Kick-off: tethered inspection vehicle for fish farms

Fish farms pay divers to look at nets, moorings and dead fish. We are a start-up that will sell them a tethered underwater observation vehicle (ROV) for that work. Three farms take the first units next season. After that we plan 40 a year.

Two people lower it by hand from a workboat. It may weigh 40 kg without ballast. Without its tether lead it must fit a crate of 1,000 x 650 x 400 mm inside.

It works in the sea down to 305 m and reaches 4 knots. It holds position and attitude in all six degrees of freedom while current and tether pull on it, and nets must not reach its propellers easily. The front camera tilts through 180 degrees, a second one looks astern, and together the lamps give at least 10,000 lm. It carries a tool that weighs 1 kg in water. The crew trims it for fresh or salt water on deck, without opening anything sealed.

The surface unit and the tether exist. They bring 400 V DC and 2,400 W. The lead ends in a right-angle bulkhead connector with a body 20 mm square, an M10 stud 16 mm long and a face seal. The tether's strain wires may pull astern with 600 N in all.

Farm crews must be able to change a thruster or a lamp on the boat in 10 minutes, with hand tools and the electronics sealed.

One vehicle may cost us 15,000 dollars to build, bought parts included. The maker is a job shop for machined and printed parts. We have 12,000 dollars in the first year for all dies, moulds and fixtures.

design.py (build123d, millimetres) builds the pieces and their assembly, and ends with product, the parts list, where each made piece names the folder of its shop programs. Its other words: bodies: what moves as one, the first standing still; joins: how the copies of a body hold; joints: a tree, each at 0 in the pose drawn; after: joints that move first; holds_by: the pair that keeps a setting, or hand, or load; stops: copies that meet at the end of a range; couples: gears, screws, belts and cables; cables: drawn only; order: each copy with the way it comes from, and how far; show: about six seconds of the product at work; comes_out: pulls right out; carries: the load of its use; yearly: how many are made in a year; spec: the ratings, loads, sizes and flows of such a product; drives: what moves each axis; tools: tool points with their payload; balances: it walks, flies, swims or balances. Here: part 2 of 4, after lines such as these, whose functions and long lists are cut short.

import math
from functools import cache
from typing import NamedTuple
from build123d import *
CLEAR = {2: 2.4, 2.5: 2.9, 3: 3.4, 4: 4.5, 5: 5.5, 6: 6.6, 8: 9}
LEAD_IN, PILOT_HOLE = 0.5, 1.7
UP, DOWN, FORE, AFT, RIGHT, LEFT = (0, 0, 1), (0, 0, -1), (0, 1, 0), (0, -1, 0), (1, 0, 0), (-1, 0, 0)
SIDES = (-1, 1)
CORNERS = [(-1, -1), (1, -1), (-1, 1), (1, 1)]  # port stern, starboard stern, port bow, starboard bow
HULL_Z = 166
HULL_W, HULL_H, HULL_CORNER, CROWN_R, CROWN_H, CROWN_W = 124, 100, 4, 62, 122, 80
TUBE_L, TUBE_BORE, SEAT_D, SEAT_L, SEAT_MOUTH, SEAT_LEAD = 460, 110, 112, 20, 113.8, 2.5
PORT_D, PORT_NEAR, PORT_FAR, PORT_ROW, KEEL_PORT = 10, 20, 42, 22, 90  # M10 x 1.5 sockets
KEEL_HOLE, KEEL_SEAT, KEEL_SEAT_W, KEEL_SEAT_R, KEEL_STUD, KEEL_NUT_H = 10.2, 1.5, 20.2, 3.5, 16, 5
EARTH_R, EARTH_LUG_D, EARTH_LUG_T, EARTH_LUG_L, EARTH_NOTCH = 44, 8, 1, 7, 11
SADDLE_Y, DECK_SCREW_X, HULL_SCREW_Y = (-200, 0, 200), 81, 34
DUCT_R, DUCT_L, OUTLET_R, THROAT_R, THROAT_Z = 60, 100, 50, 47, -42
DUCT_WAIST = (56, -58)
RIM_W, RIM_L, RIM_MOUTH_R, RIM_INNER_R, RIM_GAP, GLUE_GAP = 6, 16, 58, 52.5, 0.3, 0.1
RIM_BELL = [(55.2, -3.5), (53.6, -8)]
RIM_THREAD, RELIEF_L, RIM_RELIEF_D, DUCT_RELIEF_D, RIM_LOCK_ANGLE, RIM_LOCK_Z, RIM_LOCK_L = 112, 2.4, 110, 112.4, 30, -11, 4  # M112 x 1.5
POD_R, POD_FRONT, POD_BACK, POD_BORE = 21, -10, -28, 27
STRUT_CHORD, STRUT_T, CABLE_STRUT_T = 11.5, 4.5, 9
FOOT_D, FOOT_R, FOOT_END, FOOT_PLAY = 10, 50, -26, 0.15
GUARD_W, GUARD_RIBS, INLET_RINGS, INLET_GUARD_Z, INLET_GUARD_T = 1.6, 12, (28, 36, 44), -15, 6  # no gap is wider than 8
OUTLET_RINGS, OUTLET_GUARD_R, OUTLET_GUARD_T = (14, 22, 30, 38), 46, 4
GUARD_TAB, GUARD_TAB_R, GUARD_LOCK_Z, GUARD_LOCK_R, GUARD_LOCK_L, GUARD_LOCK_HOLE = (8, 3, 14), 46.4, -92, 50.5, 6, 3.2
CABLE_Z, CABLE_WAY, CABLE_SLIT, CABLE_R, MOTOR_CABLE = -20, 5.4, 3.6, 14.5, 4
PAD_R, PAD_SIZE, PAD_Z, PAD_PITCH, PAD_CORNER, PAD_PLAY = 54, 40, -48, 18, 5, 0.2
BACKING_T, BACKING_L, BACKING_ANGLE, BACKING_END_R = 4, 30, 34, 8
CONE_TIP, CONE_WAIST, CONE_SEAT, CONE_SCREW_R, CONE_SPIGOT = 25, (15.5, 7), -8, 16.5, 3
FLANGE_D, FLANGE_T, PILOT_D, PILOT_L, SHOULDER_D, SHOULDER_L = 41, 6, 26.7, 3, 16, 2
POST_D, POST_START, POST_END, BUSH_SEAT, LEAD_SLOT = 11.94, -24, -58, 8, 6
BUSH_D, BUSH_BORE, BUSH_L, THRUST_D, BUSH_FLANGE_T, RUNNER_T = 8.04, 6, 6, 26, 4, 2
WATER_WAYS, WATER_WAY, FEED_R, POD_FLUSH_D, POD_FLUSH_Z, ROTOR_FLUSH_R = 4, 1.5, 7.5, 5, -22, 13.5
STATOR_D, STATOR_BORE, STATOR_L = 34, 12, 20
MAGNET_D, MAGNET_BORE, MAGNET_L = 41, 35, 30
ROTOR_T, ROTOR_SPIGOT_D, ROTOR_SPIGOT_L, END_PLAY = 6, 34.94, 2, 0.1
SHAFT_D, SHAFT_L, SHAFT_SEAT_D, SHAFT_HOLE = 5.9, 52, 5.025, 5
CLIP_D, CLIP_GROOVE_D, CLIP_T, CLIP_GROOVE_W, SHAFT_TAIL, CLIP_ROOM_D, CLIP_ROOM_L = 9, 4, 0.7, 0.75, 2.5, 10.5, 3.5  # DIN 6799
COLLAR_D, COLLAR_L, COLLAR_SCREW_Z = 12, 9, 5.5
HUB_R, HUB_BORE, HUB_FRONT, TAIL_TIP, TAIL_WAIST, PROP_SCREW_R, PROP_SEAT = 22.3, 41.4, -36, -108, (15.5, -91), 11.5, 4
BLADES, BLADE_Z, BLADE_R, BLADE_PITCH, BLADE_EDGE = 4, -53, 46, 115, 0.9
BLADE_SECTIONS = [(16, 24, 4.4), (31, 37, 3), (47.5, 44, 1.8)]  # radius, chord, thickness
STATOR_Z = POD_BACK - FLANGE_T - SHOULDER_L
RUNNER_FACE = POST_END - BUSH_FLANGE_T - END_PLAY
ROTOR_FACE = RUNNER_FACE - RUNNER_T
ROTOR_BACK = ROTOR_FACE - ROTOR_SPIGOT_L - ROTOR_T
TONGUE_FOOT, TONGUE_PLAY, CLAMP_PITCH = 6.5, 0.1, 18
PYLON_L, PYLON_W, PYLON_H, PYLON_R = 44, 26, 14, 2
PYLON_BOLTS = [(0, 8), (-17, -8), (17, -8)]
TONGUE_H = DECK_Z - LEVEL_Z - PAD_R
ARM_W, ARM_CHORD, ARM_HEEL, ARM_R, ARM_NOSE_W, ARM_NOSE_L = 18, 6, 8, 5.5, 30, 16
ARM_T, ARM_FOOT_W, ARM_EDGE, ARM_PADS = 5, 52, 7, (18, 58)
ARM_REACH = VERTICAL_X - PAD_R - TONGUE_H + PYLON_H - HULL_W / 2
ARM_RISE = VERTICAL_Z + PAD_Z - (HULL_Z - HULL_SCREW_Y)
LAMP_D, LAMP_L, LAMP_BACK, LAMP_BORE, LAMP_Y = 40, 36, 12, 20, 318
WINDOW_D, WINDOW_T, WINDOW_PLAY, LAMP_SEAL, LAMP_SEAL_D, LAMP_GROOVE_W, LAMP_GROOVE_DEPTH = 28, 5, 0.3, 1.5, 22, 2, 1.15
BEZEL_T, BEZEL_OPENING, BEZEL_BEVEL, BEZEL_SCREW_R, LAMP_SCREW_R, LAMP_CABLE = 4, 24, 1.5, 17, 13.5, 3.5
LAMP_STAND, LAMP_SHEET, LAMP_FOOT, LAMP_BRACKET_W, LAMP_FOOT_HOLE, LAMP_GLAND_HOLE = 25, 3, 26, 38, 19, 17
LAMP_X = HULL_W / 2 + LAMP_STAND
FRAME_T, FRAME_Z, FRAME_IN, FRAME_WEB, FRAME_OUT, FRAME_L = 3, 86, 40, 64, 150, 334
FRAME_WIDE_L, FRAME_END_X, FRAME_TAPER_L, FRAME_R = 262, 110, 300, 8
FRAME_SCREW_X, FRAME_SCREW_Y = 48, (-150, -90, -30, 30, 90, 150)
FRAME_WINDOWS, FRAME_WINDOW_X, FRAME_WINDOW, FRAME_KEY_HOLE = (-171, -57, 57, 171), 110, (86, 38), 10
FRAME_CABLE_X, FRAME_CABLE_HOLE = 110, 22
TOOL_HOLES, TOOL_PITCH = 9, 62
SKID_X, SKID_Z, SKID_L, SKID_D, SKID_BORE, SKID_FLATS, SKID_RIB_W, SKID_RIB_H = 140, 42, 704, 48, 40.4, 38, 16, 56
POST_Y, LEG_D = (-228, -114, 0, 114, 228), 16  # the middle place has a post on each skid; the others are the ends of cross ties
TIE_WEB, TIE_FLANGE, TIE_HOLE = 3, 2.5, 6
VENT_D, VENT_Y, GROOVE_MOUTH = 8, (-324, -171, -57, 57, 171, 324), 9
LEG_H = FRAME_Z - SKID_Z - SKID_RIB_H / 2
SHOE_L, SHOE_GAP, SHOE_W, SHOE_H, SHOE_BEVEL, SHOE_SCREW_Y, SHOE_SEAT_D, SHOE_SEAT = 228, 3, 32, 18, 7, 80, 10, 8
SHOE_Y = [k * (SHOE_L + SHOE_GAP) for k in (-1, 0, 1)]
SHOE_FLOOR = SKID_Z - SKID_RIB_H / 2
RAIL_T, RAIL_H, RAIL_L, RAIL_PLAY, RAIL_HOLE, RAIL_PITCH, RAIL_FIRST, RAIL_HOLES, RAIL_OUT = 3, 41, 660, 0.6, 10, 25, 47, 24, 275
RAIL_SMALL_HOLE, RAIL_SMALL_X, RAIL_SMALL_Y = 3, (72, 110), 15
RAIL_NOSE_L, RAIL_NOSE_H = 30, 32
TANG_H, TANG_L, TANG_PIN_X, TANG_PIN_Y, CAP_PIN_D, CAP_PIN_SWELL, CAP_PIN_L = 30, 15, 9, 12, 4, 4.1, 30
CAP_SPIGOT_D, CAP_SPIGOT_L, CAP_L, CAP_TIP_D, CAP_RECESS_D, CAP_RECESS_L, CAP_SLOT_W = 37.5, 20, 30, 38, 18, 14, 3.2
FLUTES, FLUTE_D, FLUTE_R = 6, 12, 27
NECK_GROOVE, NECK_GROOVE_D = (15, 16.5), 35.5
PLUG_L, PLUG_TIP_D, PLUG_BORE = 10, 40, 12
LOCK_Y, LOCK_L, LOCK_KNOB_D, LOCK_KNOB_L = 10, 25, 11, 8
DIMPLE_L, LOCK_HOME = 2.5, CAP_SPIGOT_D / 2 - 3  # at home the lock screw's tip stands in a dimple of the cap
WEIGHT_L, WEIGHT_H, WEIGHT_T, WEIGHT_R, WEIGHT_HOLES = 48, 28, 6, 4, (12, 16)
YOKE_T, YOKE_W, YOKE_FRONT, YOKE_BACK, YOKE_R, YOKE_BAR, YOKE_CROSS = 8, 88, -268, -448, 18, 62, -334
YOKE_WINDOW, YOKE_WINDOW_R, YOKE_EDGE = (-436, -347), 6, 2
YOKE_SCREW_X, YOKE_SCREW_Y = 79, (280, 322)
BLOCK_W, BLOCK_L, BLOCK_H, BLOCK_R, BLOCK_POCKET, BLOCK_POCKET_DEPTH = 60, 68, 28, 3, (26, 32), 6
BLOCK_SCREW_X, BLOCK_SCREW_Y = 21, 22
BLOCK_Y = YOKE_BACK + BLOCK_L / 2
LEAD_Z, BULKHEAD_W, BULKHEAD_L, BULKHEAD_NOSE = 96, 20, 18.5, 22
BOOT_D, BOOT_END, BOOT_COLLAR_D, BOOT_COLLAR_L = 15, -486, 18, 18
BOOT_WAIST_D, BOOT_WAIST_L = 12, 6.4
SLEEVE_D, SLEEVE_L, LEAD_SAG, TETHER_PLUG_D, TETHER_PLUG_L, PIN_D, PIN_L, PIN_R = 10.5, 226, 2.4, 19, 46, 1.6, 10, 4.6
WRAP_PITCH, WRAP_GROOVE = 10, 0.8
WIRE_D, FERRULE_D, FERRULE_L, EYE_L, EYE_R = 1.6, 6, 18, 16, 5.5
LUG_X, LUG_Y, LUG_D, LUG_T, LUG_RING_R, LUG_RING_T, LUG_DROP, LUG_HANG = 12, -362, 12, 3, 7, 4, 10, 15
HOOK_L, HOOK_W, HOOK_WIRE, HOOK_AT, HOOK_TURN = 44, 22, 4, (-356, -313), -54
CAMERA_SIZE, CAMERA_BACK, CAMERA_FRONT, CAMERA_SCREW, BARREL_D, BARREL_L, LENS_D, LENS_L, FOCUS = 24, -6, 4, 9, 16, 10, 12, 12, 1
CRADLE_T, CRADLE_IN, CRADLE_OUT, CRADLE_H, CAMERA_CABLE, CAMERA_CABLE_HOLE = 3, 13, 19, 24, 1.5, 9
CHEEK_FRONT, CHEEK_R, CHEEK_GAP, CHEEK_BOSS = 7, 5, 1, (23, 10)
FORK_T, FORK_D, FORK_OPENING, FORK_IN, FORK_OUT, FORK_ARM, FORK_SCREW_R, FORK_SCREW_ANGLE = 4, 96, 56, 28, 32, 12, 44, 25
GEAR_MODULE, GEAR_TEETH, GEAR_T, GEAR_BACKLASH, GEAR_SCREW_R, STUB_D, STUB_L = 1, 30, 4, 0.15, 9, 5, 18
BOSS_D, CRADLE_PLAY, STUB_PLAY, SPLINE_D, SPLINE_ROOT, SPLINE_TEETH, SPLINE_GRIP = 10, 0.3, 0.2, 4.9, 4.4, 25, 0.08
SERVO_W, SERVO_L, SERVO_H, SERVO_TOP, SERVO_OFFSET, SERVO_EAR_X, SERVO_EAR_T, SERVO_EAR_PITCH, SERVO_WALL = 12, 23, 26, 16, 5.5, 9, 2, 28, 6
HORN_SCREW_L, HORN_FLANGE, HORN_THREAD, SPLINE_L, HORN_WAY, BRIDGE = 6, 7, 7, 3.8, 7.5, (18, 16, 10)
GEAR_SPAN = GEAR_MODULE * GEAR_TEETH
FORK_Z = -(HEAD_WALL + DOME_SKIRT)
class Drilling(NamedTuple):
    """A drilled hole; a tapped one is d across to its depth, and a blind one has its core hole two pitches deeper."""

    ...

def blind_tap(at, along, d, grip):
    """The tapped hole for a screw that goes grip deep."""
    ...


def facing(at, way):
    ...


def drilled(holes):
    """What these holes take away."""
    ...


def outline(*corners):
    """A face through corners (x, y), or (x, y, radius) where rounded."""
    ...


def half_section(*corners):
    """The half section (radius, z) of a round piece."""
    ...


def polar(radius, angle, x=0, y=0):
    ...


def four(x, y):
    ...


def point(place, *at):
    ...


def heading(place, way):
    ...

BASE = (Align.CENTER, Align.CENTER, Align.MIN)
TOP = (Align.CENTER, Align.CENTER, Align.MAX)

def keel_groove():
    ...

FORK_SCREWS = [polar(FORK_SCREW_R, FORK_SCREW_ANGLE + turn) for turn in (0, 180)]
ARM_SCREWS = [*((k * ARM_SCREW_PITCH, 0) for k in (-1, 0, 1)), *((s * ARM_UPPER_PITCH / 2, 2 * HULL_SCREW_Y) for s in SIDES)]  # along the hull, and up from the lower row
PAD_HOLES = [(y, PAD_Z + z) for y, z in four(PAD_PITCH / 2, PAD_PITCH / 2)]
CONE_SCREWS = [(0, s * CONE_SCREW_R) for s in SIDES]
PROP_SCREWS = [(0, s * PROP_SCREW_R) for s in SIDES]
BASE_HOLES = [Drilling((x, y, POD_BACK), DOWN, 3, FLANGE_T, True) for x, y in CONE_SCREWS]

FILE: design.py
ROTOR_HOLES = [
    *(Drilling((x, y, ROTOR_BACK), UP, 3, ROTOR_FACE - ROTOR_BACK, True) for x, y in PROP_SCREWS),
    *(Drilling((s * ROTOR_FLUSH_R, 0, ROTOR_BACK), UP, 6, ROTOR_FACE - ROTOR_BACK) for s in SIDES),  # water flushes the motor through these
]


DUCT_FACE, BELL_END = -RIM_W - RIM_GAP, -RIM_L - RIM_GAP
BELL_R = ((BELL_END - THROAT_Z) ** 2 + (RIM_INNER_R - THROAT_R) ** 2) / (2 * (RIM_INNER_R - THROAT_R))
DUCT_SKIN = [(OUTLET_R, -DUCT_L), DUCT_WAIST, (DUCT_R, DUCT_FACE)]
DUCT_BELL = [(RIM_INNER_R, BELL_END), polar(BELL_R, 165, THROAT_R + BELL_R, THROAT_Z), (THROAT_R, THROAT_Z)]
DUCT_THREAD, RIM_THREAD_Z = (DUCT_FACE, BELL_END + RELIEF_L), (-RIM_L, -RIM_W - RELIEF_L)
DUCT_SEAT = [*((RIM_THREAD / 2, z) for z in DUCT_THREAD), (DUCT_RELIEF_D / 2, DUCT_THREAD[1]), (DUCT_RELIEF_D / 2, BELL_END), (RIM_INNER_R, BELL_END)]
FEET = [polar(FOOT_R, 90 * k) for k in range(4)]
RIM_LOCK = facing((*polar(RIM_THREAD / 2 + RIM_LOCK_L, RIM_LOCK_ANGLE), RIM_LOCK_Z), (*polar(1, RIM_LOCK_ANGLE), 0))
DUCT_HOLES = [
    *(Drilling((PAD_R, y, z), LEFT, CLEAR[4], PAD_R - THROAT_R) for y, z in PAD_HOLES),
    Drilling(point(RIM_LOCK, 0, 0, 0), heading(RIM_LOCK, DOWN), 3, RIM_LOCK_L + 1, True),
    *(Drilling((0, s * (OUTLET_R + 2), GUARD_LOCK_Z), (0, -s, 0), 3, OUTLET_R + 2.5 - THROAT_R, True) for s in SIDES),  # for the outlet guard's set screws
]
BACKING_R = THROAT_R + BACKING_T
BACKING_HOLES = [Drilling((BACKING_R, y, z), LEFT, 4, BACKING_T + 2, True) for y, z in PAD_HOLES]


def pad_pocket():
    with BuildSketch(Plane.YZ.offset(PAD_R)) as pocket:
        with Locations((0, PAD_Z)):
            RectangleRounded(PAD_SIZE + 2 * PAD_PLAY, PAD_SIZE + 2 * PAD_PLAY, PAD_CORNER + PAD_PLAY)
    return pocket.sketch


def backing_pocket():
    """In the throat's wall, under the seat; its ends run out round."""
    with BuildSketch(Plane.XY.offset(PAD_Z)) as pocket:
        SlotArc(Edge.make_circle(BACKING_R - BACKING_END_R, start_angle=-BACKING_ANGLE / 2, end_angle=BACKING_ANGLE / 2), 2 * BACKING_END_R)
    return pocket.sketch


def make_duct():
    """A foil-section nozzle, threaded for its rim. It has a sunk seat for its mount, four pockets for the struts' feet, and a notch for the cable that the rim closes."""
    with BuildPart() as duct:
        with BuildSketch(Plane.XZ):
            with BuildLine():
                ThreePointArc(*DUCT_SKIN)
                Polyline(DUCT_SKIN[-1], *DUCT_SEAT)
                ThreePointArc(*DUCT_BELL)
                Polyline(DUCT_BELL[-1], (THROAT_R, -DUCT_L), DUCT_SKIN[0])
            make_face()
        revolve(axis=Axis.Z)
        with Locations([(x, y, FOOT_END) for x, y in FEET]):
            Cylinder(FOOT_D / 2 + FOOT_PLAY, -FOOT_END, align=BASE, mode=Mode.SUBTRACT)
        extrude(pad_pocket(), DUCT_R - PAD_R, mode=Mode.SUBTRACT)
        extrude(backing_pocket(), BACKING_L / 2 + PAD_PLAY, both=True, mode=Mode.SUBTRACT)
        with BuildSketch(Plane.YZ.offset(PAD_R)):
            SlotCenterPoint((0, 0), (0, CABLE_Z), LEAD_SLOT)
        extrude(amount=DUCT_R - PAD_R, mode=Mode.SUBTRACT)
        add(drilled(DUCT_HOLES), mode=Mode.SUBTRACT)
    return duct.part


def make_backing_plate():
    """Lies flush in the throat. The tongue's four screws go through the duct's wall into it, and end flush with it."""
    with BuildPart() as backing:
        with BuildSketch(Plane.XZ.rotated((0, 0, -BACKING_ANGLE / 2))):
            with Locations((THROAT_R + BACKING_T / 2, PAD_Z)):
                Rectangle(BACKING_T, BACKING_L)
        revolve(axis=Axis.Z, revolution_arc=BACKING_ANGLE)
        add(drilled(BACKING_HOLES), mode=Mode.SUBTRACT)
    return backing.part


def grille(z, rings, inner, outer):
    """Rings about the shaft, tied by ribs."""
    with BuildSketch(Plane.XY.offset(z)) as grid:
        for r in reversed(rings):
            Circle(r + GUARD_W / 2)
            Circle(r - GUARD_W / 2, mode=Mode.SUBTRACT)
        with PolarLocations((inner + outer) / 2, GUARD_RIBS):
            Rectangle(outer - inner, GUARD_W)
    return grid.sketch


GUARD_LOCKS = [facing((0, s * GUARD_LOCK_R, GUARD_LOCK_Z), (0, s, 0)) for s in SIDES]
GUARD_HOLES = [Drilling((0, s * GUARD_TAB_R, GUARD_LOCK_Z), (0, -s, 0), GUARD_LOCK_HOLE, GUARD_TAB[1] + 1) for s in SIDES]


@cache
def make_outlet_guard():
    """Lies on the duct's end. Two tabs reach into the throat, and a set screw in the duct's wall stands in each."""
    wide, thick, high = GUARD_TAB
    with BuildPart() as guard:
        with Locations((0, 0, -DUCT_L)):
            Cylinder(OUTLET_R, OUTLET_GUARD_T, align=TOP)
            Cylinder(OUTLET_GUARD_R, OUTLET_GUARD_T, align=TOP, mode=Mode.SUBTRACT)
        extrude(grille(-DUCT_L, OUTLET_RINGS, OUTLET_RINGS[0], OUTLET_R - 2), -OUTLET_GUARD_T)
        with Locations([(0, s * (GUARD_TAB_R - thick / 2), -DUCT_L - OUTLET_GUARD_T) for s in SIDES]):
            Box(wide, thick, high + OUTLET_GUARD_T, align=BASE)
        add(drilled(GUARD_HOLES), mode=Mode.SUBTRACT)
    return guard.part


def make_strut_cross():
    """The motor's pod on four foil struts; the cable is pressed into the thick one through a slit in its trailing edge. Four holes between the struts flush the front bearing.
    Rings and ribs keep net and fingers off the blades."""
    with BuildPart() as cross:
        with Locations((0, 0, POD_BACK)):
            Cylinder(POD_R, POD_FRONT - POD_BACK, align=BASE)
        for k, thick in enumerate((CABLE_STRUT_T, STRUT_T, STRUT_T, STRUT_T)):
            with BuildSketch(Plane.YZ.rotated((0, 0, 90 * k))):
                with Locations((0, CABLE_Z)):
                    Ellipse(thick / 2, STRUT_CHORD / 2)
            extrude(amount=FOOT_R)
        with Locations([(x, y, FOOT_END) for x, y in FEET]):
            Cylinder(FOOT_D / 2, -RIM_L - FOOT_END, align=BASE)
        extrude(grille(INLET_GUARD_Z, INLET_RINGS, POD_R - 1, INLET_RINGS[-1]), -INLET_GUARD_T)
        Hole(POD_BORE / 2)
        with Locations(CONE_SCREWS):
            Hole(CLEAR[3] / 2)
        with Locations([facing((0, 0, POD_FLUSH_Z), (s, 1, 0)) for s in SIDES]):
            Cylinder(POD_FLUSH_D / 2, 2 * POD_R + 2, mode=Mode.SUBTRACT)
        with BuildSketch(Plane.YZ.offset(CABLE_R)):
            with Locations((0, CABLE_Z)):
                Circle(CABLE_WAY / 2)
        extrude(amount=DUCT_R, mode=Mode.SUBTRACT)
        with Locations((CABLE_R - 3, 0, CABLE_Z)):
            for long, wide in ((14, CABLE_WAY - 0.4), (DUCT_R, CABLE_SLIT)):
                Box(long, wide, 10, align=(Align.MIN, Align.CENTER, Align.MAX), mode=Mode.SUBTRACT)
    return cross.part


RIM_SPIGOT = [(RIM_THREAD / 2 - LEAD_IN, -RIM_L), (RIM_THREAD / 2, LEAD_IN - RIM_L), (RIM_THREAD / 2, RIM_THREAD_Z[1])]
RIM_BAND = [(DUCT_R, -RIM_W), (DUCT_R, -LEAD_IN), (DUCT_R - LEAD_IN, 0)]


def make_duct_rim():
    """Screws into the duct until its end clamps the struts' feet in their pockets; a set screw locks it."""
    with BuildPart() as rim:
        with BuildSketch(Plane.XZ):
            with BuildLine():
                Polyline(RIM_BELL[-1], (RIM_INNER_R, -RIM_L), *RIM_SPIGOT, (RIM_RELIEF_D / 2, RIM_THREAD_Z[1]), (RIM_RELIEF_D / 2, -RIM_W), *RIM_BAND, (RIM_MOUTH_R, 0))
                ThreePointArc((RIM_MOUTH_R, 0), *RIM_BELL)
            make_face()
        revolve(axis=Axis.Z)
    return rim.part


def make_nose_cone():
    spigot = PILOT_D / 2
    with BuildPart() as cone:
        with BuildSketch(Plane.XZ):
            with BuildLine():
                ThreePointArc((POD_R, POD_FRONT), CONE_WAIST, (1, CONE_TIP))
                Polyline((1, CONE_TIP), (0, CONE_TIP), (0, 12), (spigot - 2, 0), (spigot - 2, POD_FRONT - CONE_SPIGOT), (spigot - LEAD_IN, POD_FRONT - CONE_SPIGOT), (spigot, POD_FRONT - CONE_SPIGOT + LEAD_IN), (spigot, POD_FRONT), (POD_R, POD_FRONT))
            make_face()
        revolve(axis=Axis.Z)
        with Locations([(x, y, CONE_TIP) for x, y in CONE_SCREWS]):
            CounterBoreHole(CLEAR[3] / 2, 3.1, CONE_TIP - CONE_SEAT)
    return cone.part


BASE_FRONT = [(POST_D / 2, POST_START), (POST_D / 2, POD_BACK + PILOT_L), (PILOT_D / 2 - LEAD_IN, POD_BACK + PILOT_L), (PILOT_D / 2, POD_BACK + PILOT_L - LEAD_IN), (PILOT_D / 2, POD_BACK), (FLANGE_D / 2, POD_BACK)]
BASE_BACK = [(POST_D / 2 - LEAD_IN, POST_END), (POST_D / 2, POST_END + LEAD_IN), (POST_D / 2, STATOR_Z), (SHOULDER_D / 2, STATOR_Z), (SHOULDER_D / 2, POD_BACK - FLANGE_T), (FLANGE_D / 2, POD_BACK - FLANGE_T)]


def make_motor_base():
    """The stator's cable is laid into an open slot of the flange. Each end of the post holds a bush's flange clear, so that water passes behind it."""
    with BuildPart() as base:
        revolve(half_section((BUSH_SEAT / 2, POST_START), *BASE_FRONT, *reversed(BASE_BACK), (BUSH_SEAT / 2, POST_END)), Axis.Z)
        with BuildSketch(Plane.XY.offset(POD_BACK + PILOT_L)):
            SlotCenterPoint((FLANGE_D / 2, 0), (CABLE_R, 0), LEAD_SLOT)
        extrude(amount=-PILOT_L - FLANGE_T, mode=Mode.SUBTRACT)
        add(drilled(BASE_HOLES), mode=Mode.SUBTRACT)
    return base.part


BUSH_OUTSIDE = [(BUSH_D / 2 - 0.3, -BUSH_L), (BUSH_D / 2, 0.3 - BUSH_L), (BUSH_D / 2, 0), (THRUST_D / 2, 0), (THRUST_D / 2, BUSH_FLANGE_T)]
FEED_HOLES = [polar(FEED_R, 360 * k / WATER_WAYS) for k in range(WATER_WAYS)]


def make_bush():
    """Journal and thrust bearing, of water-lubricated marine laminate with PTFE (Feroform T814). Water comes in through four holes, and is flung out along the grooves.
    Its 440 mm2 run on ground steel at 0.3 MPa m/s under rated thrust, and at 0.7 under peak thrust."""
    with BuildPart() as bush:
        revolve(half_section((BUSH_BORE / 2, -BUSH_L), *BUSH_OUTSIDE, (BUSH_BORE / 2, BUSH_FLANGE_T)), Axis.Z)
        with BuildSketch(Plane.XY.offset(BUSH_FLANGE_T)):
            with PolarLocations(THRUST_D / 4, WATER_WAYS):
                Rectangle(THRUST_D / 2 + 1, WATER_WAY)
        extrude(amount=-WATER_WAY, mode=Mode.SUBTRACT)
        with Locations(FEED_HOLES):
            Hole(WATER_WAY / 2)
    return bush.part


def make_thrust_runner():
    """Bonded on the hub; its ground face takes the thrust ahead to the rear bush."""
    with BuildPart() as runner:
        Cylinder(THRUST_D / 2, RUNNER_T, align=BASE)
        Hole((SHAFT_HOLE + GLUE_GAP) / 2)
    return runner.part


def make_stator():
    """Nine wound teeth, potted in epoxy."""
    with BuildPart() as stator:
        Cylinder(STATOR_D / 2, STATOR_L, align=TOP)
        with BuildSketch():
            with PolarLocations(STATOR_D / 2, 9, start_angle=20):
                Circle(1)
        extrude(amount=-STATOR_L, mode=Mode.SUBTRACT)
        Hole(STATOR_BORE / 2)
    return stator.part


def make_magnet_ring():
    """Twelve magnets in a steel ring."""
    with BuildPart() as ring:
        Cylinder(MAGNET_D / 2, MAGNET_L, align=BASE)
        Hole(MAGNET_BORE / 2)
        with BuildSketch(Plane.XY.offset(MAGNET_L)):
            with PolarLocations(MAGNET_BORE / 2, 12):
                Rectangle(3, 1.5)
        extrude(amount=ROTOR_SPIGOT_L + 1 - MAGNET_L, mode=Mode.SUBTRACT)
    return ring.part


ROTOR_OUTSIDE = [(ROTOR_SPIGOT_D / 2 - LEAD_IN, ROTOR_FACE), (ROTOR_SPIGOT_D / 2, ROTOR_FACE - LEAD_IN), (ROTOR_SPIGOT_D / 2, ROTOR_BACK + ROTOR_T), (MAGNET_D / 2, ROTOR_BACK + ROTOR_T), (MAGNET_D / 2, ROTOR_BACK)]


def make_rotor_hub():
    with BuildPart() as hub:
        revolve(half_section((SHAFT_HOLE / 2, ROTOR_FACE), *ROTOR_OUTSIDE, (SHAFT_HOLE / 2, ROTOR_BACK)), Axis.Z)
        add(drilled(ROTOR_HOLES), mode=Mode.SUBTRACT)
    return hub.part


SHAFT_SEAT = [(SHAFT_SEAT_D / 2 - LEAD_IN, ROTOR_BACK - SHAFT_TAIL), (SHAFT_SEAT_D / 2, ROTOR_BACK - SHAFT_TAIL + LEAD_IN), (SHAFT_SEAT_D / 2, RUNNER_FACE), (SHAFT_D / 2, RUNNER_FACE)]
SHAFT_NOSE = [(SHAFT_D / 2 - LEAD_IN, RUNNER_FACE + SHAFT_L), (SHAFT_D / 2, RUNNER_FACE + SHAFT_L - LEAD_IN)]


def make_rotor_shaft():
    """The hub is pressed on until the runner meets its shoulder, and a clip behind the hub takes the thrust astern."""
    with BuildPart() as shaft:
        revolve(half_section((0, SHAFT_SEAT[0][1]), *SHAFT_SEAT, *reversed(SHAFT_NOSE), (0, SHAFT_NOSE[0][1])), Axis.Z)
        with BuildSketch(Plane.XY.offset(ROTOR_BACK)):
            Circle(SHAFT_D)
            Circle(CLIP_GROOVE_D / 2, mode=Mode.SUBTRACT)
        extrude(amount=-CLIP_GROOVE_W, mode=Mode.SUBTRACT)
    return shaft.part


COLLAR_OUTSIDE = [(COLLAR_D / 2 - LEAD_IN, COLLAR_L), (COLLAR_D / 2, COLLAR_L - LEAD_IN), (COLLAR_D / 2, RUNNER_T), (THRUST_D / 2, RUNNER_T), (THRUST_D / 2, 0)]
COLLAR_HOLES = [Drilling((COLLAR_D / 2, 0, COLLAR_SCREW_Z), LEFT, 4, (COLLAR_D - BUSH_BORE) / 2 + 1, True)]


def make_shaft_collar():
    """Its ground flange takes the thrust astern to the front bush."""
    with BuildPart() as collar:
        revolve(half_section((BUSH_BORE / 2, COLLAR_L), *COLLAR_OUTSIDE, (BUSH_BORE / 2, 0)), Axis.Z)
        add(drilled(COLLAR_HOLES), mode=Mode.SUBTRACT)
    return collar.part


@cache
def make_propeller_right():
    with BuildPart() as blade:
        for radius, chord, thick in BLADE_SECTIONS:
            with BuildSketch(Plane.YZ.offset(radius)):
                with BuildLine(Pos(0, BLADE_Z) * Rot(Z=math.degrees(math.atan(BLADE_PITCH / (2 * math.pi * radius))))):
                    for s in SIDES:
                        Line((s * chord / 2, -BLADE_EDGE / 2), (s * chord / 2, BLADE_EDGE / 2))
                        ThreePointArc((-chord / 2, s * BLADE_EDGE / 2), (0, s * thick / 2), (chord / 2, s * BLADE_EDGE / 2))
                make_face()
        loft()
        Cylinder(BLADE_R, 2 * DUCT_L, rotation=(0, 0, 180), mode=Mode.INTERSECT)
    with BuildPart() as propeller:
        with BuildSketch(Plane.XZ):
            with BuildLine():
                Polyline((1, TAIL_TIP), (0, TAIL_TIP), (0, HUB_FRONT), (HUB_R, HUB_FRONT), (HUB_R, ROTOR_BACK))
                ThreePointArc((HUB_R, ROTOR_BACK), TAIL_WAIST, (1, TAIL_TIP))
            make_face()
        revolve(axis=Axis.Z)
        with PolarLocations(0, BLADES, start_angle=45):
            add(blade.part)
        with Locations((0, 0, ROTOR_BACK)):
            Cylinder(HUB_BORE / 2, DUCT_L, align=BASE, mode=Mode.SUBTRACT)
            Cylinder(CLIP_ROOM_D / 2, CLIP_ROOM_L, align=TOP, mode=Mode.SUBTRACT)
        with Locations([facing((x, y, TAIL_TIP), DOWN) for x, y in PROP_SCREWS]):
            CounterBoreHole(CLEAR[3] / 2, 3.1, ROTOR_BACK - PROP_SEAT - TAIL_TIP)
        with Locations([(s * ROTOR_FLUSH_R, 0) for s in SIDES]):
            Hole(2)
    return propeller.part


def make_propeller_left():
    return mirror(make_propeller_right(), Plane.XZ)


CLAMP_X = [s * CLAMP_PITCH / 2 for s in SIDES]
TONGUE_GAP = PYLON_W + 2 * TONGUE_PLAY
CLAMP_SCREWS = [(x, PAD_SIZE / 2, TONGUE_H - PYLON_H / 2) for x in CLAMP_X]
TONGUE_HOLES = [Drilling((x, s * y, z), (0, -s, 0), d, (PAD_SIZE - TONGUE_GAP) / 2, s < 0) for x, y, z in CLAMP_SCREWS for s, d in zip(SIDES, (5, CLEAR[5]))]
PYLON_HOLES = [
    *(Drilling((x, y, PYLON_H), DOWN, 5, PYLON_H, True) for x, y in PYLON_BOLTS),
    *(Drilling((x, PYLON_W / 2, PYLON_H / 2), AFT, CLEAR[5], PYLON_W) for x in CLAMP_X),
]


def make_thruster_tongue():
    """Stays on its duct. Its two cheeks straddle a pylon or a bracket's nose, and two screws draw them tight on it."""
    with BuildPart() as tongue:
        with BuildSketch():
            RectangleRounded(PAD_SIZE, PAD_SIZE, PAD_CORNER)
        extrude(amount=TONGUE_H)
        with Locations((0, 0, TONGUE_FOOT)):
            Box(PAD_SIZE, TONGUE_GAP, TONGUE_H, align=BASE, mode=Mode.SUBTRACT)
        with GridLocations(PAD_PITCH, PAD_PITCH, 2, 2):
            Hole(CLEAR[4] / 2)
        add(drilled(TONGUE_HOLES), mode=Mode.SUBTRACT)
    return tongue.part


def make_pylon():
    """Stays under the deck, on three screws through the outrigger."""
    with BuildPart() as pylon:
        with BuildSketch():
            RectangleRounded(PYLON_L, PYLON_W, PYLON_R)
        extrude(amount=PYLON_H)
        add(drilled(PYLON_HOLES), mode=Mode.SUBTRACT)
    return pylon.part


# The bracket's x runs out from the hull, its y up from the lower row of screws, and its z along the hull.
ARM_TOP, ARM_NOSE = 2 * HULL_SCREW_Y + ARM_EDGE, (ARM_REACH - ARM_NOSE_L, ARM_RISE - PYLON_W / 2, ARM_REACH, ARM_RISE + PYLON_W / 2)
ARM_LANDS = [  # what stands out from the truss on both sides: a rectangle, and its width along the hull
    ((0, -ARM_EDGE, ARM_T, ARM_PADS[0]), ARM_FOOT_W), ((0, ARM_PADS[1], ARM_T, ARM_TOP), ARM_FOOT_W), (ARM_NOSE, ARM_NOSE_W)]
ARM_HOLES = [
    *(Drilling((0, rise, z), RIGHT, CLEAR[5], ARM_T) for z, rise in ARM_SCREWS),
    *(Drilling((ARM_REACH - PYLON_H / 2, ARM_NOSE[3], z), AFT, CLEAR[5], PYLON_W) for z in CLAMP_X),
]


def rectangle(x0, y0, x1, y1):
    return outline((x0, y0), (x1, y0), (x1, y1), (x0, y1))


@cache
def arm_section():
    """A level chord and a slanted one, from the two rows of screws to the nose."""
    x, low, _, high = ARM_NOSE
    slope = (low - ARM_HEEL) / (x - ARM_T)
    heel, top = ARM_HEEL + ARM_CHORD * math.hypot(1, slope), ARM_TOP - ARM_CHORD
    with BuildSketch() as truss:
        add(outline((0, -ARM_EDGE), (ARM_T, -ARM_EDGE), (ARM_T, ARM_HEEL, ARM_R), (x, low, ARM_R), (ARM_REACH, low), (ARM_REACH, high), (x, high), (x - ARM_NOSE_L, ARM_TOP, 2 * ARM_R), (0, ARM_TOP)))
        add(outline((ARM_T, heel, ARM_R), (ARM_T + (top - heel) / slope, top, ARM_R + 2), (ARM_T, top, ARM_R)), mode=Mode.SUBTRACT)
    return truss.sketch


def make_thruster_bracket():
    """A closed triangle in the plane of the thrust, narrow enough for the key to pass to the deck's screw."""
    with BuildPart() as bracket:
        extrude(arm_section(), ARM_W / 2, both=True)
        for corners, wide in ARM_LANDS:
            extrude(rectangle(*corners), wide / 2, both=True)
        add(drilled(ARM_HOLES), mode=Mode.SUBTRACT)
    return bracket.part


# ================================================================ lamp
BEZEL_SCREWS = [polar(BEZEL_SCREW_R, 30 + 60 * k) for k in range(6)]
LAMP_SCREWS = [(0, s * LAMP_SCREW_R) for s in SIDES]
WINDOW_Z = LAMP_L - WINDOW_T
LAMP_HOLES = [*(blind_tap((x, y, LAMP_L), DOWN, 2.5, 4) for x, y in BEZEL_SCREWS), *(blind_tap((x, y, 0), UP, 3, 5) for x, y in LAMP_SCREWS)]
LAMP_INSIDE = [((WINDOW_D + WINDOW_PLAY) / 2, LAMP_L), ((WINDOW_D + WINDOW_PLAY) / 2, WINDOW_Z), (LAMP_BORE / 2, WINDOW_Z), (LAMP_BORE / 2, LAMP_BACK)]
BEZEL_HOLES = [Drilling((x, y, BEZEL_T), DOWN, CLEAR[2.5], BEZEL_T) for x, y in BEZEL_SCREWS]


def make_lamp_body():
    with BuildPart() as body:
        revolve(half_section((PORT_D / 2, 0), (LAMP_D / 2, 0), (LAMP_D / 2, LAMP_L), *LAMP_INSIDE, (PORT_D / 2, LAMP_BACK)), Axis.Z)
        with BuildSketch(Plane.XY.offset(WINDOW_Z)):
            Circle(LAMP_SEAL_D / 2 + LAMP_GROOVE_W)
            Circle(LAMP_SEAL_D / 2, mode=Mode.SUBTRACT)
        extrude(amount=-LAMP_GROOVE_DEPTH, mode=Mode.SUBTRACT)
        add(drilled(LAMP_HOLES), mode=Mode.SUBTRACT)
    return body.part


def make_led_module():
    high = WINDOW_Z - LAMP_BACK - 0.2
    with BuildPart() as module:
        revolve(half_section((0, 0), (LAMP_BORE / 2 - 0.05, 0), (LAMP_BORE / 2 - 0.05, high), (LAMP_BORE / 2 - 0.8, high), (5, high - 8), (0, high - 8)), Axis.Z)
    return module.part


def make_lamp_window():
    with BuildPart() as window:
        Cylinder(WINDOW_D / 2, WINDOW_T, align=BASE)
    return window.part


def make_lamp_bezel():
    with BuildPart() as bezel:
        revolve(half_section((BEZEL_OPENING / 2, 0), (LAMP_D / 2, 0), (LAMP_D / 2, BEZEL_T - LEAD_IN), (LAMP_D / 2 - LEAD_IN, BEZEL_T), (BEZEL_OPENING / 2 + BEZEL_BEVEL, BEZEL_T), (BEZEL_OPENING / 2, BEZEL_T - BEZEL_BEVEL)), Axis.Z)
        add(drilled(BEZEL_HOLES), mode=Mode.SUBTRACT)
    return bezel.part


LAMP_FOOT_HOLES = [(s * PORT_ROW / 2, -LAMP_FOOT_HOLE) for s in SIDES]


def make_lamp_bracket():
    t, half = LAMP_SHEET, LAMP_BRACKET_W / 2
    with BuildPart() as bracket:
        extrude(Plane.XZ * outline((half, 0), (-LAMP_STAND, 0, 2 * t), (-LAMP_STAND, -LAMP_FOOT), (t - LAMP_STAND, -LAMP_FOOT), (t - LAMP_STAND, -t, t), (half, -t)), half, both=True)
        fillet(bracket.edges().filter_by(Axis.Z).group_by(Axis.X)[-1], half - 1)
        Hole(LAMP_GLAND_HOLE / 2)
        with Locations(LAMP_SCREWS):
            Hole(CLEAR[3] / 2)
        with BuildSketch(Plane.YZ.offset(-LAMP_STAND)):
            with Locations(LAMP_FOOT_HOLES):
                Circle(CLEAR[4] / 2)
        extrude(amount=t, mode=Mode.SUBTRACT)
    return bracket.part


# ================================================================ lower frame, skids and ballast rails
FRAME_H = HULL_Z - HULL_H / 2 - FRAME_Z
FRAME_LAMP_HOLES = [Drilling((LAMP_X + s * PORT_ROW / 2, e * (LAMP_Y - LAMP_FOOT_HOLE), 0), UP, CLEAR[4], FRAME_T) for s, e in CORNERS]
TOOL_Y = [(k - (TOOL_HOLES - 1) / 2) * TOOL_PITCH for k in range(TOOL_HOLES)]
FRAME_FOOT_HOLES = [*((SKID_X, y) for y in POST_Y), *((YOKE_SCREW_X, s * y) for y in YOKE_SCREW_Y for s in SIDES)]

@cache
def frame_plan():
    """The frame rail seen from above, with the holes of its lower flange."""
    half = [(0, FRAME_L), (FRAME_END_X, FRAME_L, FRAME_R), (FRAME_END_X, FRAME_TAPER_L, FRAME_R), (FRAME_OUT, FRAME_WIDE_L, FRAME_R)]
    with BuildSketch() as shape:
        add(outline(*half, *[(x, -y, *rest) for x, y, *rest in reversed(half)]))
        with Locations([(FRAME_WINDOW_X, y) for y in FRAME_WINDOWS]):
            SlotOverall(*FRAME_WINDOW, rotation=90, mode=Mode.SUBTRACT)
        with Locations([(FRAME_CABLE_X, s * (TUBE_L / 2 + PORT_NEAR)) for s in SIDES]):
            Circle(FRAME_CABLE_HOLE / 2, mode=Mode.SUBTRACT)
        with Locations([(DECK_SCREW_X, y) for y in SADDLE_Y]):  # a long key reaches the deck's screws through these
            Circle(FRAME_KEY_HOLE / 2, mode=Mode.SUBTRACT)
        with Locations(FRAME_FOOT_HOLES):
            Circle(CLEAR[5] / 2, mode=Mode.SUBTRACT)
    return shape.sketch


def make_frame_rail():
    """Tools bolt to the row of holes in its web."""
    t, x = FRAME_T, FRAME_WEB
    with BuildPart() as rail:
        extrude(Plane.XZ * outline((FRAME_IN, FRAME_H), (FRAME_IN, FRAME_H - t), (x, FRAME_H - t, t), (x, 0, 2 * t), (FRAME_OUT + 1, 0), (FRAME_OUT + 1, t), (x + t, t, t), (x + t, FRAME_H, 2 * t)), FRAME_L + 1, both=True)
        extrude(frame_plan(), 2 * FRAME_H, both=True, mode=Mode.INTERSECT)
        with Locations([(FRAME_SCREW_X, y) for y in FRAME_SCREW_Y]):
            Hole(CLEAR[5] / 2)
        with BuildSketch(Plane.YZ.offset(x)):
            with Locations([(y, FRAME_H / 2) for y in TOOL_Y]):
                Circle(CLEAR[5] / 2)
        extrude(amount=t, mode=Mode.SUBTRACT)
        add(drilled(FRAME_LAMP_HOLES), mode=Mode.SUBTRACT)
    return rail.part


def make_grommet():
    r, bore, lip = FRAME_CABLE_HOLE / 2, 3, 1.5
    with BuildPart() as grommet:
        revolve(half_section((bore, -lip), (r - 0.5, -lip), (r + 0.6, -0.4), (r + 0.6, 0), (r, 0), (r, FRAME_T), (r + 2, FRAME_T), (r + 2, FRAME_T + lip), (bore, FRAME_T + lip)), Axis.Z)
    return grommet.part


def make_skid_post():
    with BuildPart() as post:
        Cylinder(LEG_D / 2, LEG_H, align=BASE)
        Hole(CLEAR[5] / 2)
    return post.part


TIE_Y, TIE_L = [y for y in POST_Y if y], 2 * SKID_X + LEG_D
TIE_HOLES = [Drilling((s * SKID_X, 0, LEG_H), DOWN, TIE_HOLE, LEG_H) for s in SIDES]


def tie_pocket(side):
    with BuildSketch(Plane.XZ.offset(-side * LEG_D / 2)) as pocket:
        with Locations((0, LEG_H / 2)):
            SlotOverall(TIE_L - 2 * LEG_D, LEG_H - 2 * TIE_FLANGE)
    return pocket.sketch


def make_cross_tie():
    """An I-beam from skid to skid, with solid ends. The webs of both frame rails stand on it, so that a landing cannot splay the skids."""
    with BuildPart() as tie:
        Box(TIE_L, LEG_D, LEG_H, align=BASE)
        for s in SIDES:
            extrude(tie_pocket(s), (LEG_D - TIE_WEB) / 2, dir=(0, -s, 0), mode=Mode.SUBTRACT)
        add(drilled(TIE_HOLES), mode=Mode.SUBTRACT)
    return tie.part


@cache
def skid_section():
    """A tube with a rib above and below. Its bore is narrower than the ballast rail, which goes in only along two grooves."""
    with BuildSketch() as bore:
        Circle(SKID_BORE / 2)
        Rectangle(SKID_FLATS, SKID_FLATS, mode=Mode.INTERSECT)
        Rectangle(RAIL_T + RAIL_PLAY, RAIL_H + RAIL_PLAY)
    with BuildSketch() as section:
        Circle(SKID_D / 2)
        RectangleRounded(SKID_RIB_W, SKID_RIB_H, 1)
        add(bore.sketch, mode=Mode.SUBTRACT)
    return section.sketch


def skid_holes(side):
    """z runs to the bow and x to port; the lock screw is on the inboard side. Vents along the top and drains between the shoes let it flood at any pitch."""
    rib = (SKID_RIB_H - SKID_FLATS) / 2 + 1
    return [
        *(Drilling((0, SKID_RIB_H / 2, z), AFT, 5, rib, True) for z in (*POST_Y, SKID_L / 2 - LOCK_Y)),
        *(Drilling((0, -SKID_RIB_H / 2, z + s * SHOE_SCREW_Y), FORE, 5, rib, True) for z in SHOE_Y for s in SIDES),
        Drilling((side * SKID_D / 2, 0, LOCK_Y - SKID_L / 2), (-side, 0, 0), 5, (SKID_D - SKID_FLATS) / 2 + 1, True),
        *(Drilling((0, SKID_RIB_H / 2, z), AFT, VENT_D, rib) for z in VENT_Y),
        *(Drilling((0, -SKID_RIB_H / 2, s * SHOE_Y[-1] / 2), FORE, VENT_D, rib) for s in SIDES),
        *(Drilling((0, s * RAIL_H / 2, -SKID_L / 2), UP, RAIL_T, GROOVE_MOUTH / 2, through=False, countersink=GROOVE_MOUTH) for s in SIDES),  # funnels into the grooves
    ]


def skid(side):
    with BuildPart() as tube:
        extrude(skid_section(), SKID_L / 2, both=True)
        add(drilled(skid_holes(side)), mode=Mode.SUBTRACT)
    return tube.part


def make_port_skid():
    return skid(-1)


def make_starboard_skid():
    return skid(1)


SHOE_GROOVE_W = SKID_RIB_W + 0.4


def make_skid_shoe():
    with BuildPart() as shoe:
        Box(SHOE_L, SHOE_W, SHOE_H, align=BASE)
        chamfer(shoe.edges().group_by(Axis.Z)[0], SHOE_BEVEL)
        with Locations((0, 0, SHOE_FLOOR)):
            Box(SHOE_L, SHOE_GROOVE_W, SHOE_H, align=BASE, mode=Mode.SUBTRACT)
        with Locations([facing((s * SHOE_SCREW_Y, 0, 0), DOWN) for s in SIDES]):
            CounterBoreHole(CLEAR[5] / 2, SHOE_SEAT_D / 2, SHOE_SEAT)
    return shoe.part


TANG_PINS = [(TANG_PIN_Y, s * TANG_PIN_X) for s in SIDES]


@cache
def rail_section():
    """x runs from the cap's shoulder into the skid."""
    half = [(CAP_SPIGOT_L - TANG_L, TANG_H / 2), (CAP_SPIGOT_L + LEAD_IN, TANG_H / 2), (CAP_SPIGOT_L + LEAD_IN, RAIL_H / 2), (RAIL_L - RAIL_NOSE_L, RAIL_H / 2), (RAIL_L, RAIL_NOSE_H / 2, 3)]
    with BuildSketch() as strip:
        add(outline(*half, *[(x, -y, *rest) for x, y, *rest in reversed(half)]))
        with Locations([(RAIL_FIRST + k * RAIL_PITCH, 0) for k in range(RAIL_HOLES)]):
            Circle(RAIL_HOLE / 2, mode=Mode.SUBTRACT)
        with Locations([(x, RAIL_SMALL_Y) for x in RAIL_SMALL_X]):
            Circle(RAIL_SMALL_HOLE / 2, mode=Mode.SUBTRACT)
    return strip.sketch


RAIL_PIN_HOLES = [Drilling((x, y, RAIL_T / 2), DOWN, CAP_PIN_D + 0.3, RAIL_T) for x, y in TANG_PINS]


def make_ballast_rail():
    with BuildPart() as rail:
        extrude(rail_section(), RAIL_T / 2, both=True)
        add(drilled(RAIL_PIN_HOLES), mode=Mode.SUBTRACT)
    return rail.part


SPIGOT = [(CAP_SPIGOT_D / 2 - 1, CAP_SPIGOT_L), (CAP_SPIGOT_D / 2, CAP_SPIGOT_L - 1), (CAP_SPIGOT_D / 2, 0), (SKID_D / 2, 0)]
CAP_NOSE = [(CAP_TIP_D / 2 - 1, -CAP_L), (CAP_TIP_D / 2, 1 - CAP_L), (SKID_D / 2, -3)]
PLUG_NOSE = [(PLUG_TIP_D / 2, -PLUG_L), (SKID_D / 2, -PLUG_L / 2)]
CAP_HOLES = [
    *(Drilling((CAP_SPIGOT_D / 2, y, z), LEFT, CAP_PIN_D, CAP_SPIGOT_D) for z, y in TANG_PINS),
    *(Drilling((s * CAP_SPIGOT_D / 2, 0, LOCK_Y), (-s, 0, 0), CLEAR[5], DIMPLE_L, through=False) for s in SIDES),
]
PLUG_HOLES = [Drilling((0, -CAP_SPIGOT_D / 2, LOCK_Y), FORE, 5.2, (CAP_SPIGOT_D - PLUG_BORE) / 2 + 1)]
FLUTE_CENTRES = [polar(FLUTE_R, 360 * k / FLUTES) for k in range(FLUTES)]


def make_rail_cap():
    """A dimple on each side of its spigot takes the lock screw of either skid."""
    with BuildPart() as cap:
        revolve(half_section((0, CAP_SPIGOT_L), *SPIGOT, *reversed(CAP_NOSE), (CAP_RECESS_D / 2, -CAP_L), (CAP_RECESS_D / 2, CAP_RECESS_L - CAP_L), (0, CAP_RECESS_L - CAP_L)), Axis.Z)
        with BuildSketch(Plane.XY.offset(NECK_GROOVE[0])):
            Circle(SKID_D / 2)
            Circle(NECK_GROOVE_D / 2, mode=Mode.SUBTRACT)
        extrude(amount=NECK_GROOVE[1] - NECK_GROOVE[0], mode=Mode.SUBTRACT)
        with Locations(FLUTE_CENTRES):
            Cylinder(FLUTE_D / 2, CAP_L, align=TOP, mode=Mode.SUBTRACT)
        with Locations((0, 0, CAP_SPIGOT_L)):
            Box(CAP_SLOT_W, SKID_D, TANG_L, align=TOP, mode=Mode.SUBTRACT)
        add(drilled(CAP_HOLES), mode=Mode.SUBTRACT)
    return cap.part


def make_skid_plug():
    with BuildPart() as plug:
        revolve(half_section((PLUG_BORE / 2, CAP_SPIGOT_L), *SPIGOT, *reversed(PLUG_NOSE), (PLUG_BORE / 2, -PLUG_L)), Axis.Z)
        add(drilled(PLUG_HOLES), mode=Mode.SUBTRACT)
    return plug.part


def make_lock_screw():
    with BuildPart() as screw:
        Cylinder(2.5, LOCK_L, align=TOP)
        chamfer(screw.edges().sort_by(Axis.Z)[0], 0.6)
        with BuildSketch():
            Circle(LOCK_KNOB_D / 2)
            with PolarLocations(LOCK_KNOB_D / 2, 12):
                Circle(0.6, mode=Mode.SUBTRACT)
        extrude(amount=LOCK_KNOB_L)
    return screw.part


def make_ballast_weight():
    with BuildPart() as weight:
        with BuildSketch():
            RectangleRounded(WEIGHT_L, WEIGHT_H, WEIGHT_R)
            with GridLocations(RAIL_PITCH, 0, 2, 1):
                Circle(CLEAR[6] / 2, mode=Mode.SUBTRACT)
        extrude(amount=WEIGHT_T)
    return weight.part


# ================================================================ tether
BLOCK_SCREWS = four(BLOCK_SCREW_X, BLOCK_SCREW_Y)
YOKE_SCREWS = [(s * YOKE_SCREW_X, -y) for y in YOKE_SCREW_Y for s in SIDES]
LUG_PLACES = [(-s * LUG_X, LUG_Y) for s in SIDES]  # starboard, port
YOKE_HOLES = [
    *(Drilling((x, y, YOKE_T), DOWN, d, YOKE_T, True) for d, places in ((5, YOKE_SCREWS), (6, LUG_PLACES)) for x, y in places),
    *(Drilling((x, BLOCK_Y + y, YOKE_T), DOWN, CLEAR[5], YOKE_T) for x, y in BLOCK_SCREWS),
]
BLOCK_HOLES = [
    Drilling((0, -BLOCK_L / 2, LEAD_Z - FRAME_Z), FORE, BOOT_D + 0.3, BLOCK_L),
    *(blind_tap((x, y, 0), UP, 5, 15) for x, y in BLOCK_SCREWS),
    Drilling((BLOCK_W / 2, 0, LEAD_Z - FRAME_Z), LEFT, 6, BLOCK_W / 2 - 4, True),
]


@cache
def yoke_blank():
    half = [(YOKE_BAR, YOKE_CROSS, YOKE_WINDOW_R), (YOKE_BAR, YOKE_FRONT, YOKE_WINDOW_R), (YOKE_W, YOKE_FRONT, YOKE_WINDOW_R), (YOKE_W, YOKE_BACK, YOKE_R)]
    with BuildSketch() as frame:
        add(outline(*half, *[(-x, y, r) for x, y, r in reversed(half)]))
        with Locations([(s * (YOKE_BAR + BLOCK_W / 2) / 2, sum(YOKE_WINDOW) / 2) for s in SIDES]):
            RectangleRounded(YOKE_BAR - BLOCK_W / 2, YOKE_WINDOW[1] - YOKE_WINDOW[0], YOKE_WINDOW_R, mode=Mode.SUBTRACT)
    return frame.sketch


def make_tether_bracket():
    with BuildPart() as bracket:
        extrude(yoke_blank(), YOKE_T)
        fillet(bracket.edges().group_by(Axis.Z)[-1], YOKE_EDGE)
        add(drilled(YOKE_HOLES), mode=Mode.SUBTRACT)
    return bracket.part


def make_tether_block():
    with BuildPart() as block:
        with BuildSketch():
            RectangleRounded(BLOCK_W, BLOCK_L, BLOCK_R)
        extrude(amount=BLOCK_H)
        with BuildSketch(Plane.XY.offset(BLOCK_H)):
            RectangleRounded(*BLOCK_POCKET, BLOCK_R + 0.5)
        extrude(amount=-BLOCK_POCKET_DEPTH, mode=Mode.SUBTRACT)
        add(drilled(BLOCK_HOLES), mode=Mode.SUBTRACT)
    return block.part


KEEL_Z = HULL_Z - CROWN_H / 2 + KEEL_SEAT
BOOT_START = -(TUBE_L / 2 + KEEL_PORT + BULKHEAD_NOSE)


def make_tether_bulkhead():
    """Right-angle socket. Its stud goes through a plain hole, its square body holds the mouth aft, and a nut inside draws its face seal tight."""
    with BuildPart() as socket:
        with BuildSketch():
            RectangleRounded(BULKHEAD_W, BULKHEAD_W, KEEL_SEAT_R)
        extrude(amount=-BULKHEAD_L)
        extrude(keel_groove(), -LAMP_GROOVE_DEPTH, mode=Mode.SUBTRACT)
        Cylinder(PORT_D / 2, KEEL_STUD, align=BASE)
        with BuildSketch(Plane.XZ):
            with Locations((0, LEAD_Z - KEEL_Z)):
                Circle(BOOT_D / 2)
        extrude(amount=BULKHEAD_NOSE)
    return socket.part


def make_tether_boot():
    """The block's set screw stands in its waist, and keeps it mated."""
    long = BOOT_START - BOOT_END
    with BuildPart() as boot:
        revolve(half_section((0, 0), (BOOT_D / 2, 0), (BOOT_D / 2, long - BOOT_COLLAR_L), (BOOT_COLLAR_D / 2, long - BOOT_COLLAR_L + 2), (BOOT_COLLAR_D / 2 - 1, long - 3), (SLEEVE_D / 2 + 1, long), (0, long)), Axis.Z)
        with BuildSketch(Plane.XY.offset(BOOT_START - BLOCK_Y)):
            Circle(BOOT_D)
            Circle(BOOT_WAIST_D / 2, mode=Mode.SUBTRACT)
        extrude(amount=BOOT_WAIST_L / 2, both=True, mode=Mode.SUBTRACT)
    return boot.part


def make_tether_sleeve():
    """The lead in its wrapped sleeve sags in a shallow arc."""
    with BuildPart() as sleeve:
        with BuildSketch():
            Circle(SLEEVE_D / 2)
        revolve(axis=SAG_AXIS, revolution_arc=2 * LEAD_SAG)
        with Locations([along_sleeve(run) for run in range(WRAP_PITCH, SLEEVE_L, WRAP_PITCH)]):
            Torus((SLEEVE_D + WRAP_GROOVE) / 2, WRAP_GROOVE, mode=Mode.SUBTRACT)
    return sleeve.part


SAG_R = SLEEVE_L / math.radians(2 * LEAD_SAG)
SAG_AXIS = Axis((0, -SAG_R, 0), RIGHT)


def along_sleeve(run):
    return Pos(Y=-SAG_R) * Rot(X=math.degrees(run / SAG_R)) * Pos(Y=SAG_R)


def make_tether_plug():
    r = TETHER_PLUG_D / 2
    with BuildPart() as plug:
        revolve(half_section((0, 0), (SLEEVE_D / 2 + 1, 0), (SLEEVE_D / 2 + 1.5, 4), (r, 6, 1.5), (r, TETHER_PLUG_L, 1.5), (0, TETHER_PLUG_L)), Axis.Z)
    return plug.part


def make_plug_pins():
    """Eight pins, of which one stands in to key the plug."""
    with BuildPart() as pins:
        Cylinder(PIN_R + PIN_D, 0.6, align=BASE)
        with Locations([polar(PIN_R - 1.5 * (k == 0), 90 + 45 * k) for k in range(8)]):
            Cylinder(PIN_D / 2, PIN_L, align=BASE)
    return pins.part


def make_wire_lug():
    """A collar eye bolt; the wire's eye swings in it toward any pull."""
    with BuildPart() as lug:
        Cylinder(3, YOKE_T, align=BASE)
        Cylinder(LUG_D / 2, LUG_T, align=TOP)
        with Locations((0, 0, -LUG_DROP)):
            Torus(LUG_RING_R, LUG_RING_T / 2, rotation=(0, 90, 0))
    return lug.part


def make_snap_hook():
    with BuildPart() as hook:
        with BuildLine() as path:
            FilletPolyline(*[(x * (HOOK_L - HOOK_WIRE) / 2, y * (HOOK_W - HOOK_WIRE) / 2) for x, y in ((-1, -1), (1, -1), (1, 1), (-1, 1))], radius=HOOK_W / 2 - 3, close=True)
        with BuildSketch(Plane(path.wire() @ 0, z_dir=path.wire() % 0)):
            Circle(HOOK_WIRE / 2)
        sweep()
        with Locations((-5, (HOOK_WIRE - HOOK_W) / 2, 0)):
            Cylinder(EYE_R, 12, rotation=(0, 90, 0))
    return hook.part


def make_wire_eye():
    """The wire's end, bent to an eye and swaged."""
    r = EYE_R - WIRE_D / 2
    with BuildPart() as eye:
        with BuildLine(Plane.XZ) as path:
            bend = CenterArc((0, 0), r, 78, 204)
            for end in (0, 1):
                Line(bend @ end, bend @ end + (bend % end) * (EYE_L + 2) * (2 * end - 1))
        with BuildSketch(Plane(path.wire() @ 0, z_dir=path.wire() % 0)):
            Circle(WIRE_D / 2)
        sweep()
        with Locations((EYE_L + FERRULE_L / 2, 0, 0)):
            Cylinder(FERRULE_D / 2, FERRULE_L, rotation=(0, 90, 0))
    return eye.part


# ================================================================ cameras
CAMERA_SCREWS = [(s * CAMERA_SCREW, s * CAMERA_SCREW) for s in SIDES]
CRADLE_BACK = CAMERA_BACK - CRADLE_T
SERVO_Z = -GEAR_SPAN - SERVO_OFFSET
SERVO_SCREWS = [SERVO_Z + s * SERVO_EAR_PITCH / 2 for s in SIDES]
GEAR_HOLES = [Drilling((0, s * GEAR_SCREW_R, GEAR_T), DOWN, CLEAR[2], GEAR_T) for s in SIDES]
CRADLE_HOLES = [Drilling((s * CRADLE_OUT, 0, 0), (-s, 0, 0), STUB_D + GLUE_GAP, CRADLE_OUT - CRADLE_IN) for s in SIDES]
CRADLE_PILOTS = [Drilling((CRADLE_OUT, s * GEAR_SCREW_R, 0), LEFT, PILOT_HOLE, CRADLE_OUT - CRADLE_IN) for s in SIDES]
BOSS_ENDS = (CRADLE_OUT + CRADLE_PLAY, CRADLE_OUT + GEAR_T + CRADLE_PLAY)  # they keep the cradle's gear in line with the servo's
FORK_HOLES = [Drilling((s * FORK_OUT, 0, 0), (-s, 0, 0), STUB_D + STUB_PLAY, FORK_OUT - end) for s, end in zip(SIDES, BOSS_ENDS)]
FORK_PILOTS = [
    *(Drilling((SERVO_EAR_X + SERVO_EAR_T, 0, z), RIGHT, PILOT_HOLE, SERVO_WALL) for z in SERVO_SCREWS),
    Drilling((-FORK_OUT, 0, SERVO_SCREWS[1]), RIGHT, 5, FORK_OUT - FORK_IN),  # lets the key reach the servo's screw
    Drilling((FORK_D / 2, 0, -GEAR_SPAN), LEFT, HORN_WAY, FORK_D / 2 - FORK_IN),  # the horn screw and its key pass through this
]


@cache
def make_camera(focusing=True):
    with BuildPart() as camera:
        with Locations((0, 0, CAMERA_BACK)):
            Box(CAMERA_SIZE, CAMERA_SIZE, CAMERA_FRONT - CAMERA_BACK, align=BASE)
        with Locations((0, 0, CAMERA_FRONT)):
            Cylinder(BARREL_D / 2, BARREL_L, align=BASE)
            if focusing:
                Cylinder(LENS_D / 2 + 0.05, BARREL_L, align=BASE, mode=Mode.SUBTRACT)
            else:
                add(make_lens())
        with Locations([(x, y, CAMERA_BACK) for x, y in CAMERA_SCREWS]):
            Cylinder(1, 5, align=BASE, mode=Mode.SUBTRACT)
    return camera.part


@cache
def make_lens():
    with BuildPart() as lens:
        revolve(half_section((0, 0), (LENS_D / 2, 0), (LENS_D / 2, LENS_L), (BARREL_D / 2, LENS_L), (BARREL_D / 2, LENS_L + 4), (LENS_D / 2, LENS_L + 4), (0, LENS_L + 5)), Axis.Z)
    return lens.part


def camera_seat(half):
    with BuildSketch(Plane.XY.offset(CRADLE_BACK)) as seat:
        Rectangle(2 * half, CRADLE_H)
        Circle(CAMERA_CABLE_HOLE / 2, mode=Mode.SUBTRACT)
        with Locations(CAMERA_SCREWS):
            Circle(CLEAR[2] / 2, mode=Mode.SUBTRACT)
    return seat.sketch


def mount_ring():
    with BuildSketch(Plane.XY.offset(FORK_Z)) as ring:
        Circle(FORK_D / 2)
        RectangleRounded(FORK_OPENING, FORK_OPENING - 6, 6, mode=Mode.SUBTRACT)
        with Locations(FORK_SCREWS):
            Circle(CLEAR[3] / 2, mode=Mode.SUBTRACT)
        with Locations([(0, s * (EARTH_R + 2)) for s in SIDES]):  # to pass the earth lug and the keel nut
            Circle(EARTH_NOTCH, mode=Mode.SUBTRACT)
    return ring.sketch


def make_camera_cradle():
    """The round-cornered cheeks swing inside the servo gear's tips, and a boss holds the gears off them sideways."""
    half, cheek = CRADLE_H / 2, CRADLE_OUT - CHEEK_GAP
    with BuildPart() as cradle:
        extrude(camera_seat(CRADLE_IN), CRADLE_T)
        for x in (-cheek, CRADLE_IN):
            extrude(Plane.YZ.offset(x) * outline(*[(y, z, CHEEK_R) for y, z in ((-half, CRADLE_BACK), (half, CRADLE_BACK), (half, CHEEK_FRONT), (-half, CHEEK_FRONT))]), cheek - CRADLE_IN)
        with BuildSketch(Plane.YZ.offset(-CRADLE_OUT), Plane.YZ.offset(cheek)):
            SlotOverall(*CHEEK_BOSS)
        extrude(amount=CHEEK_GAP)
        add(drilled(CRADLE_HOLES + CRADLE_PILOTS), mode=Mode.SUBTRACT)
    return cradle.part
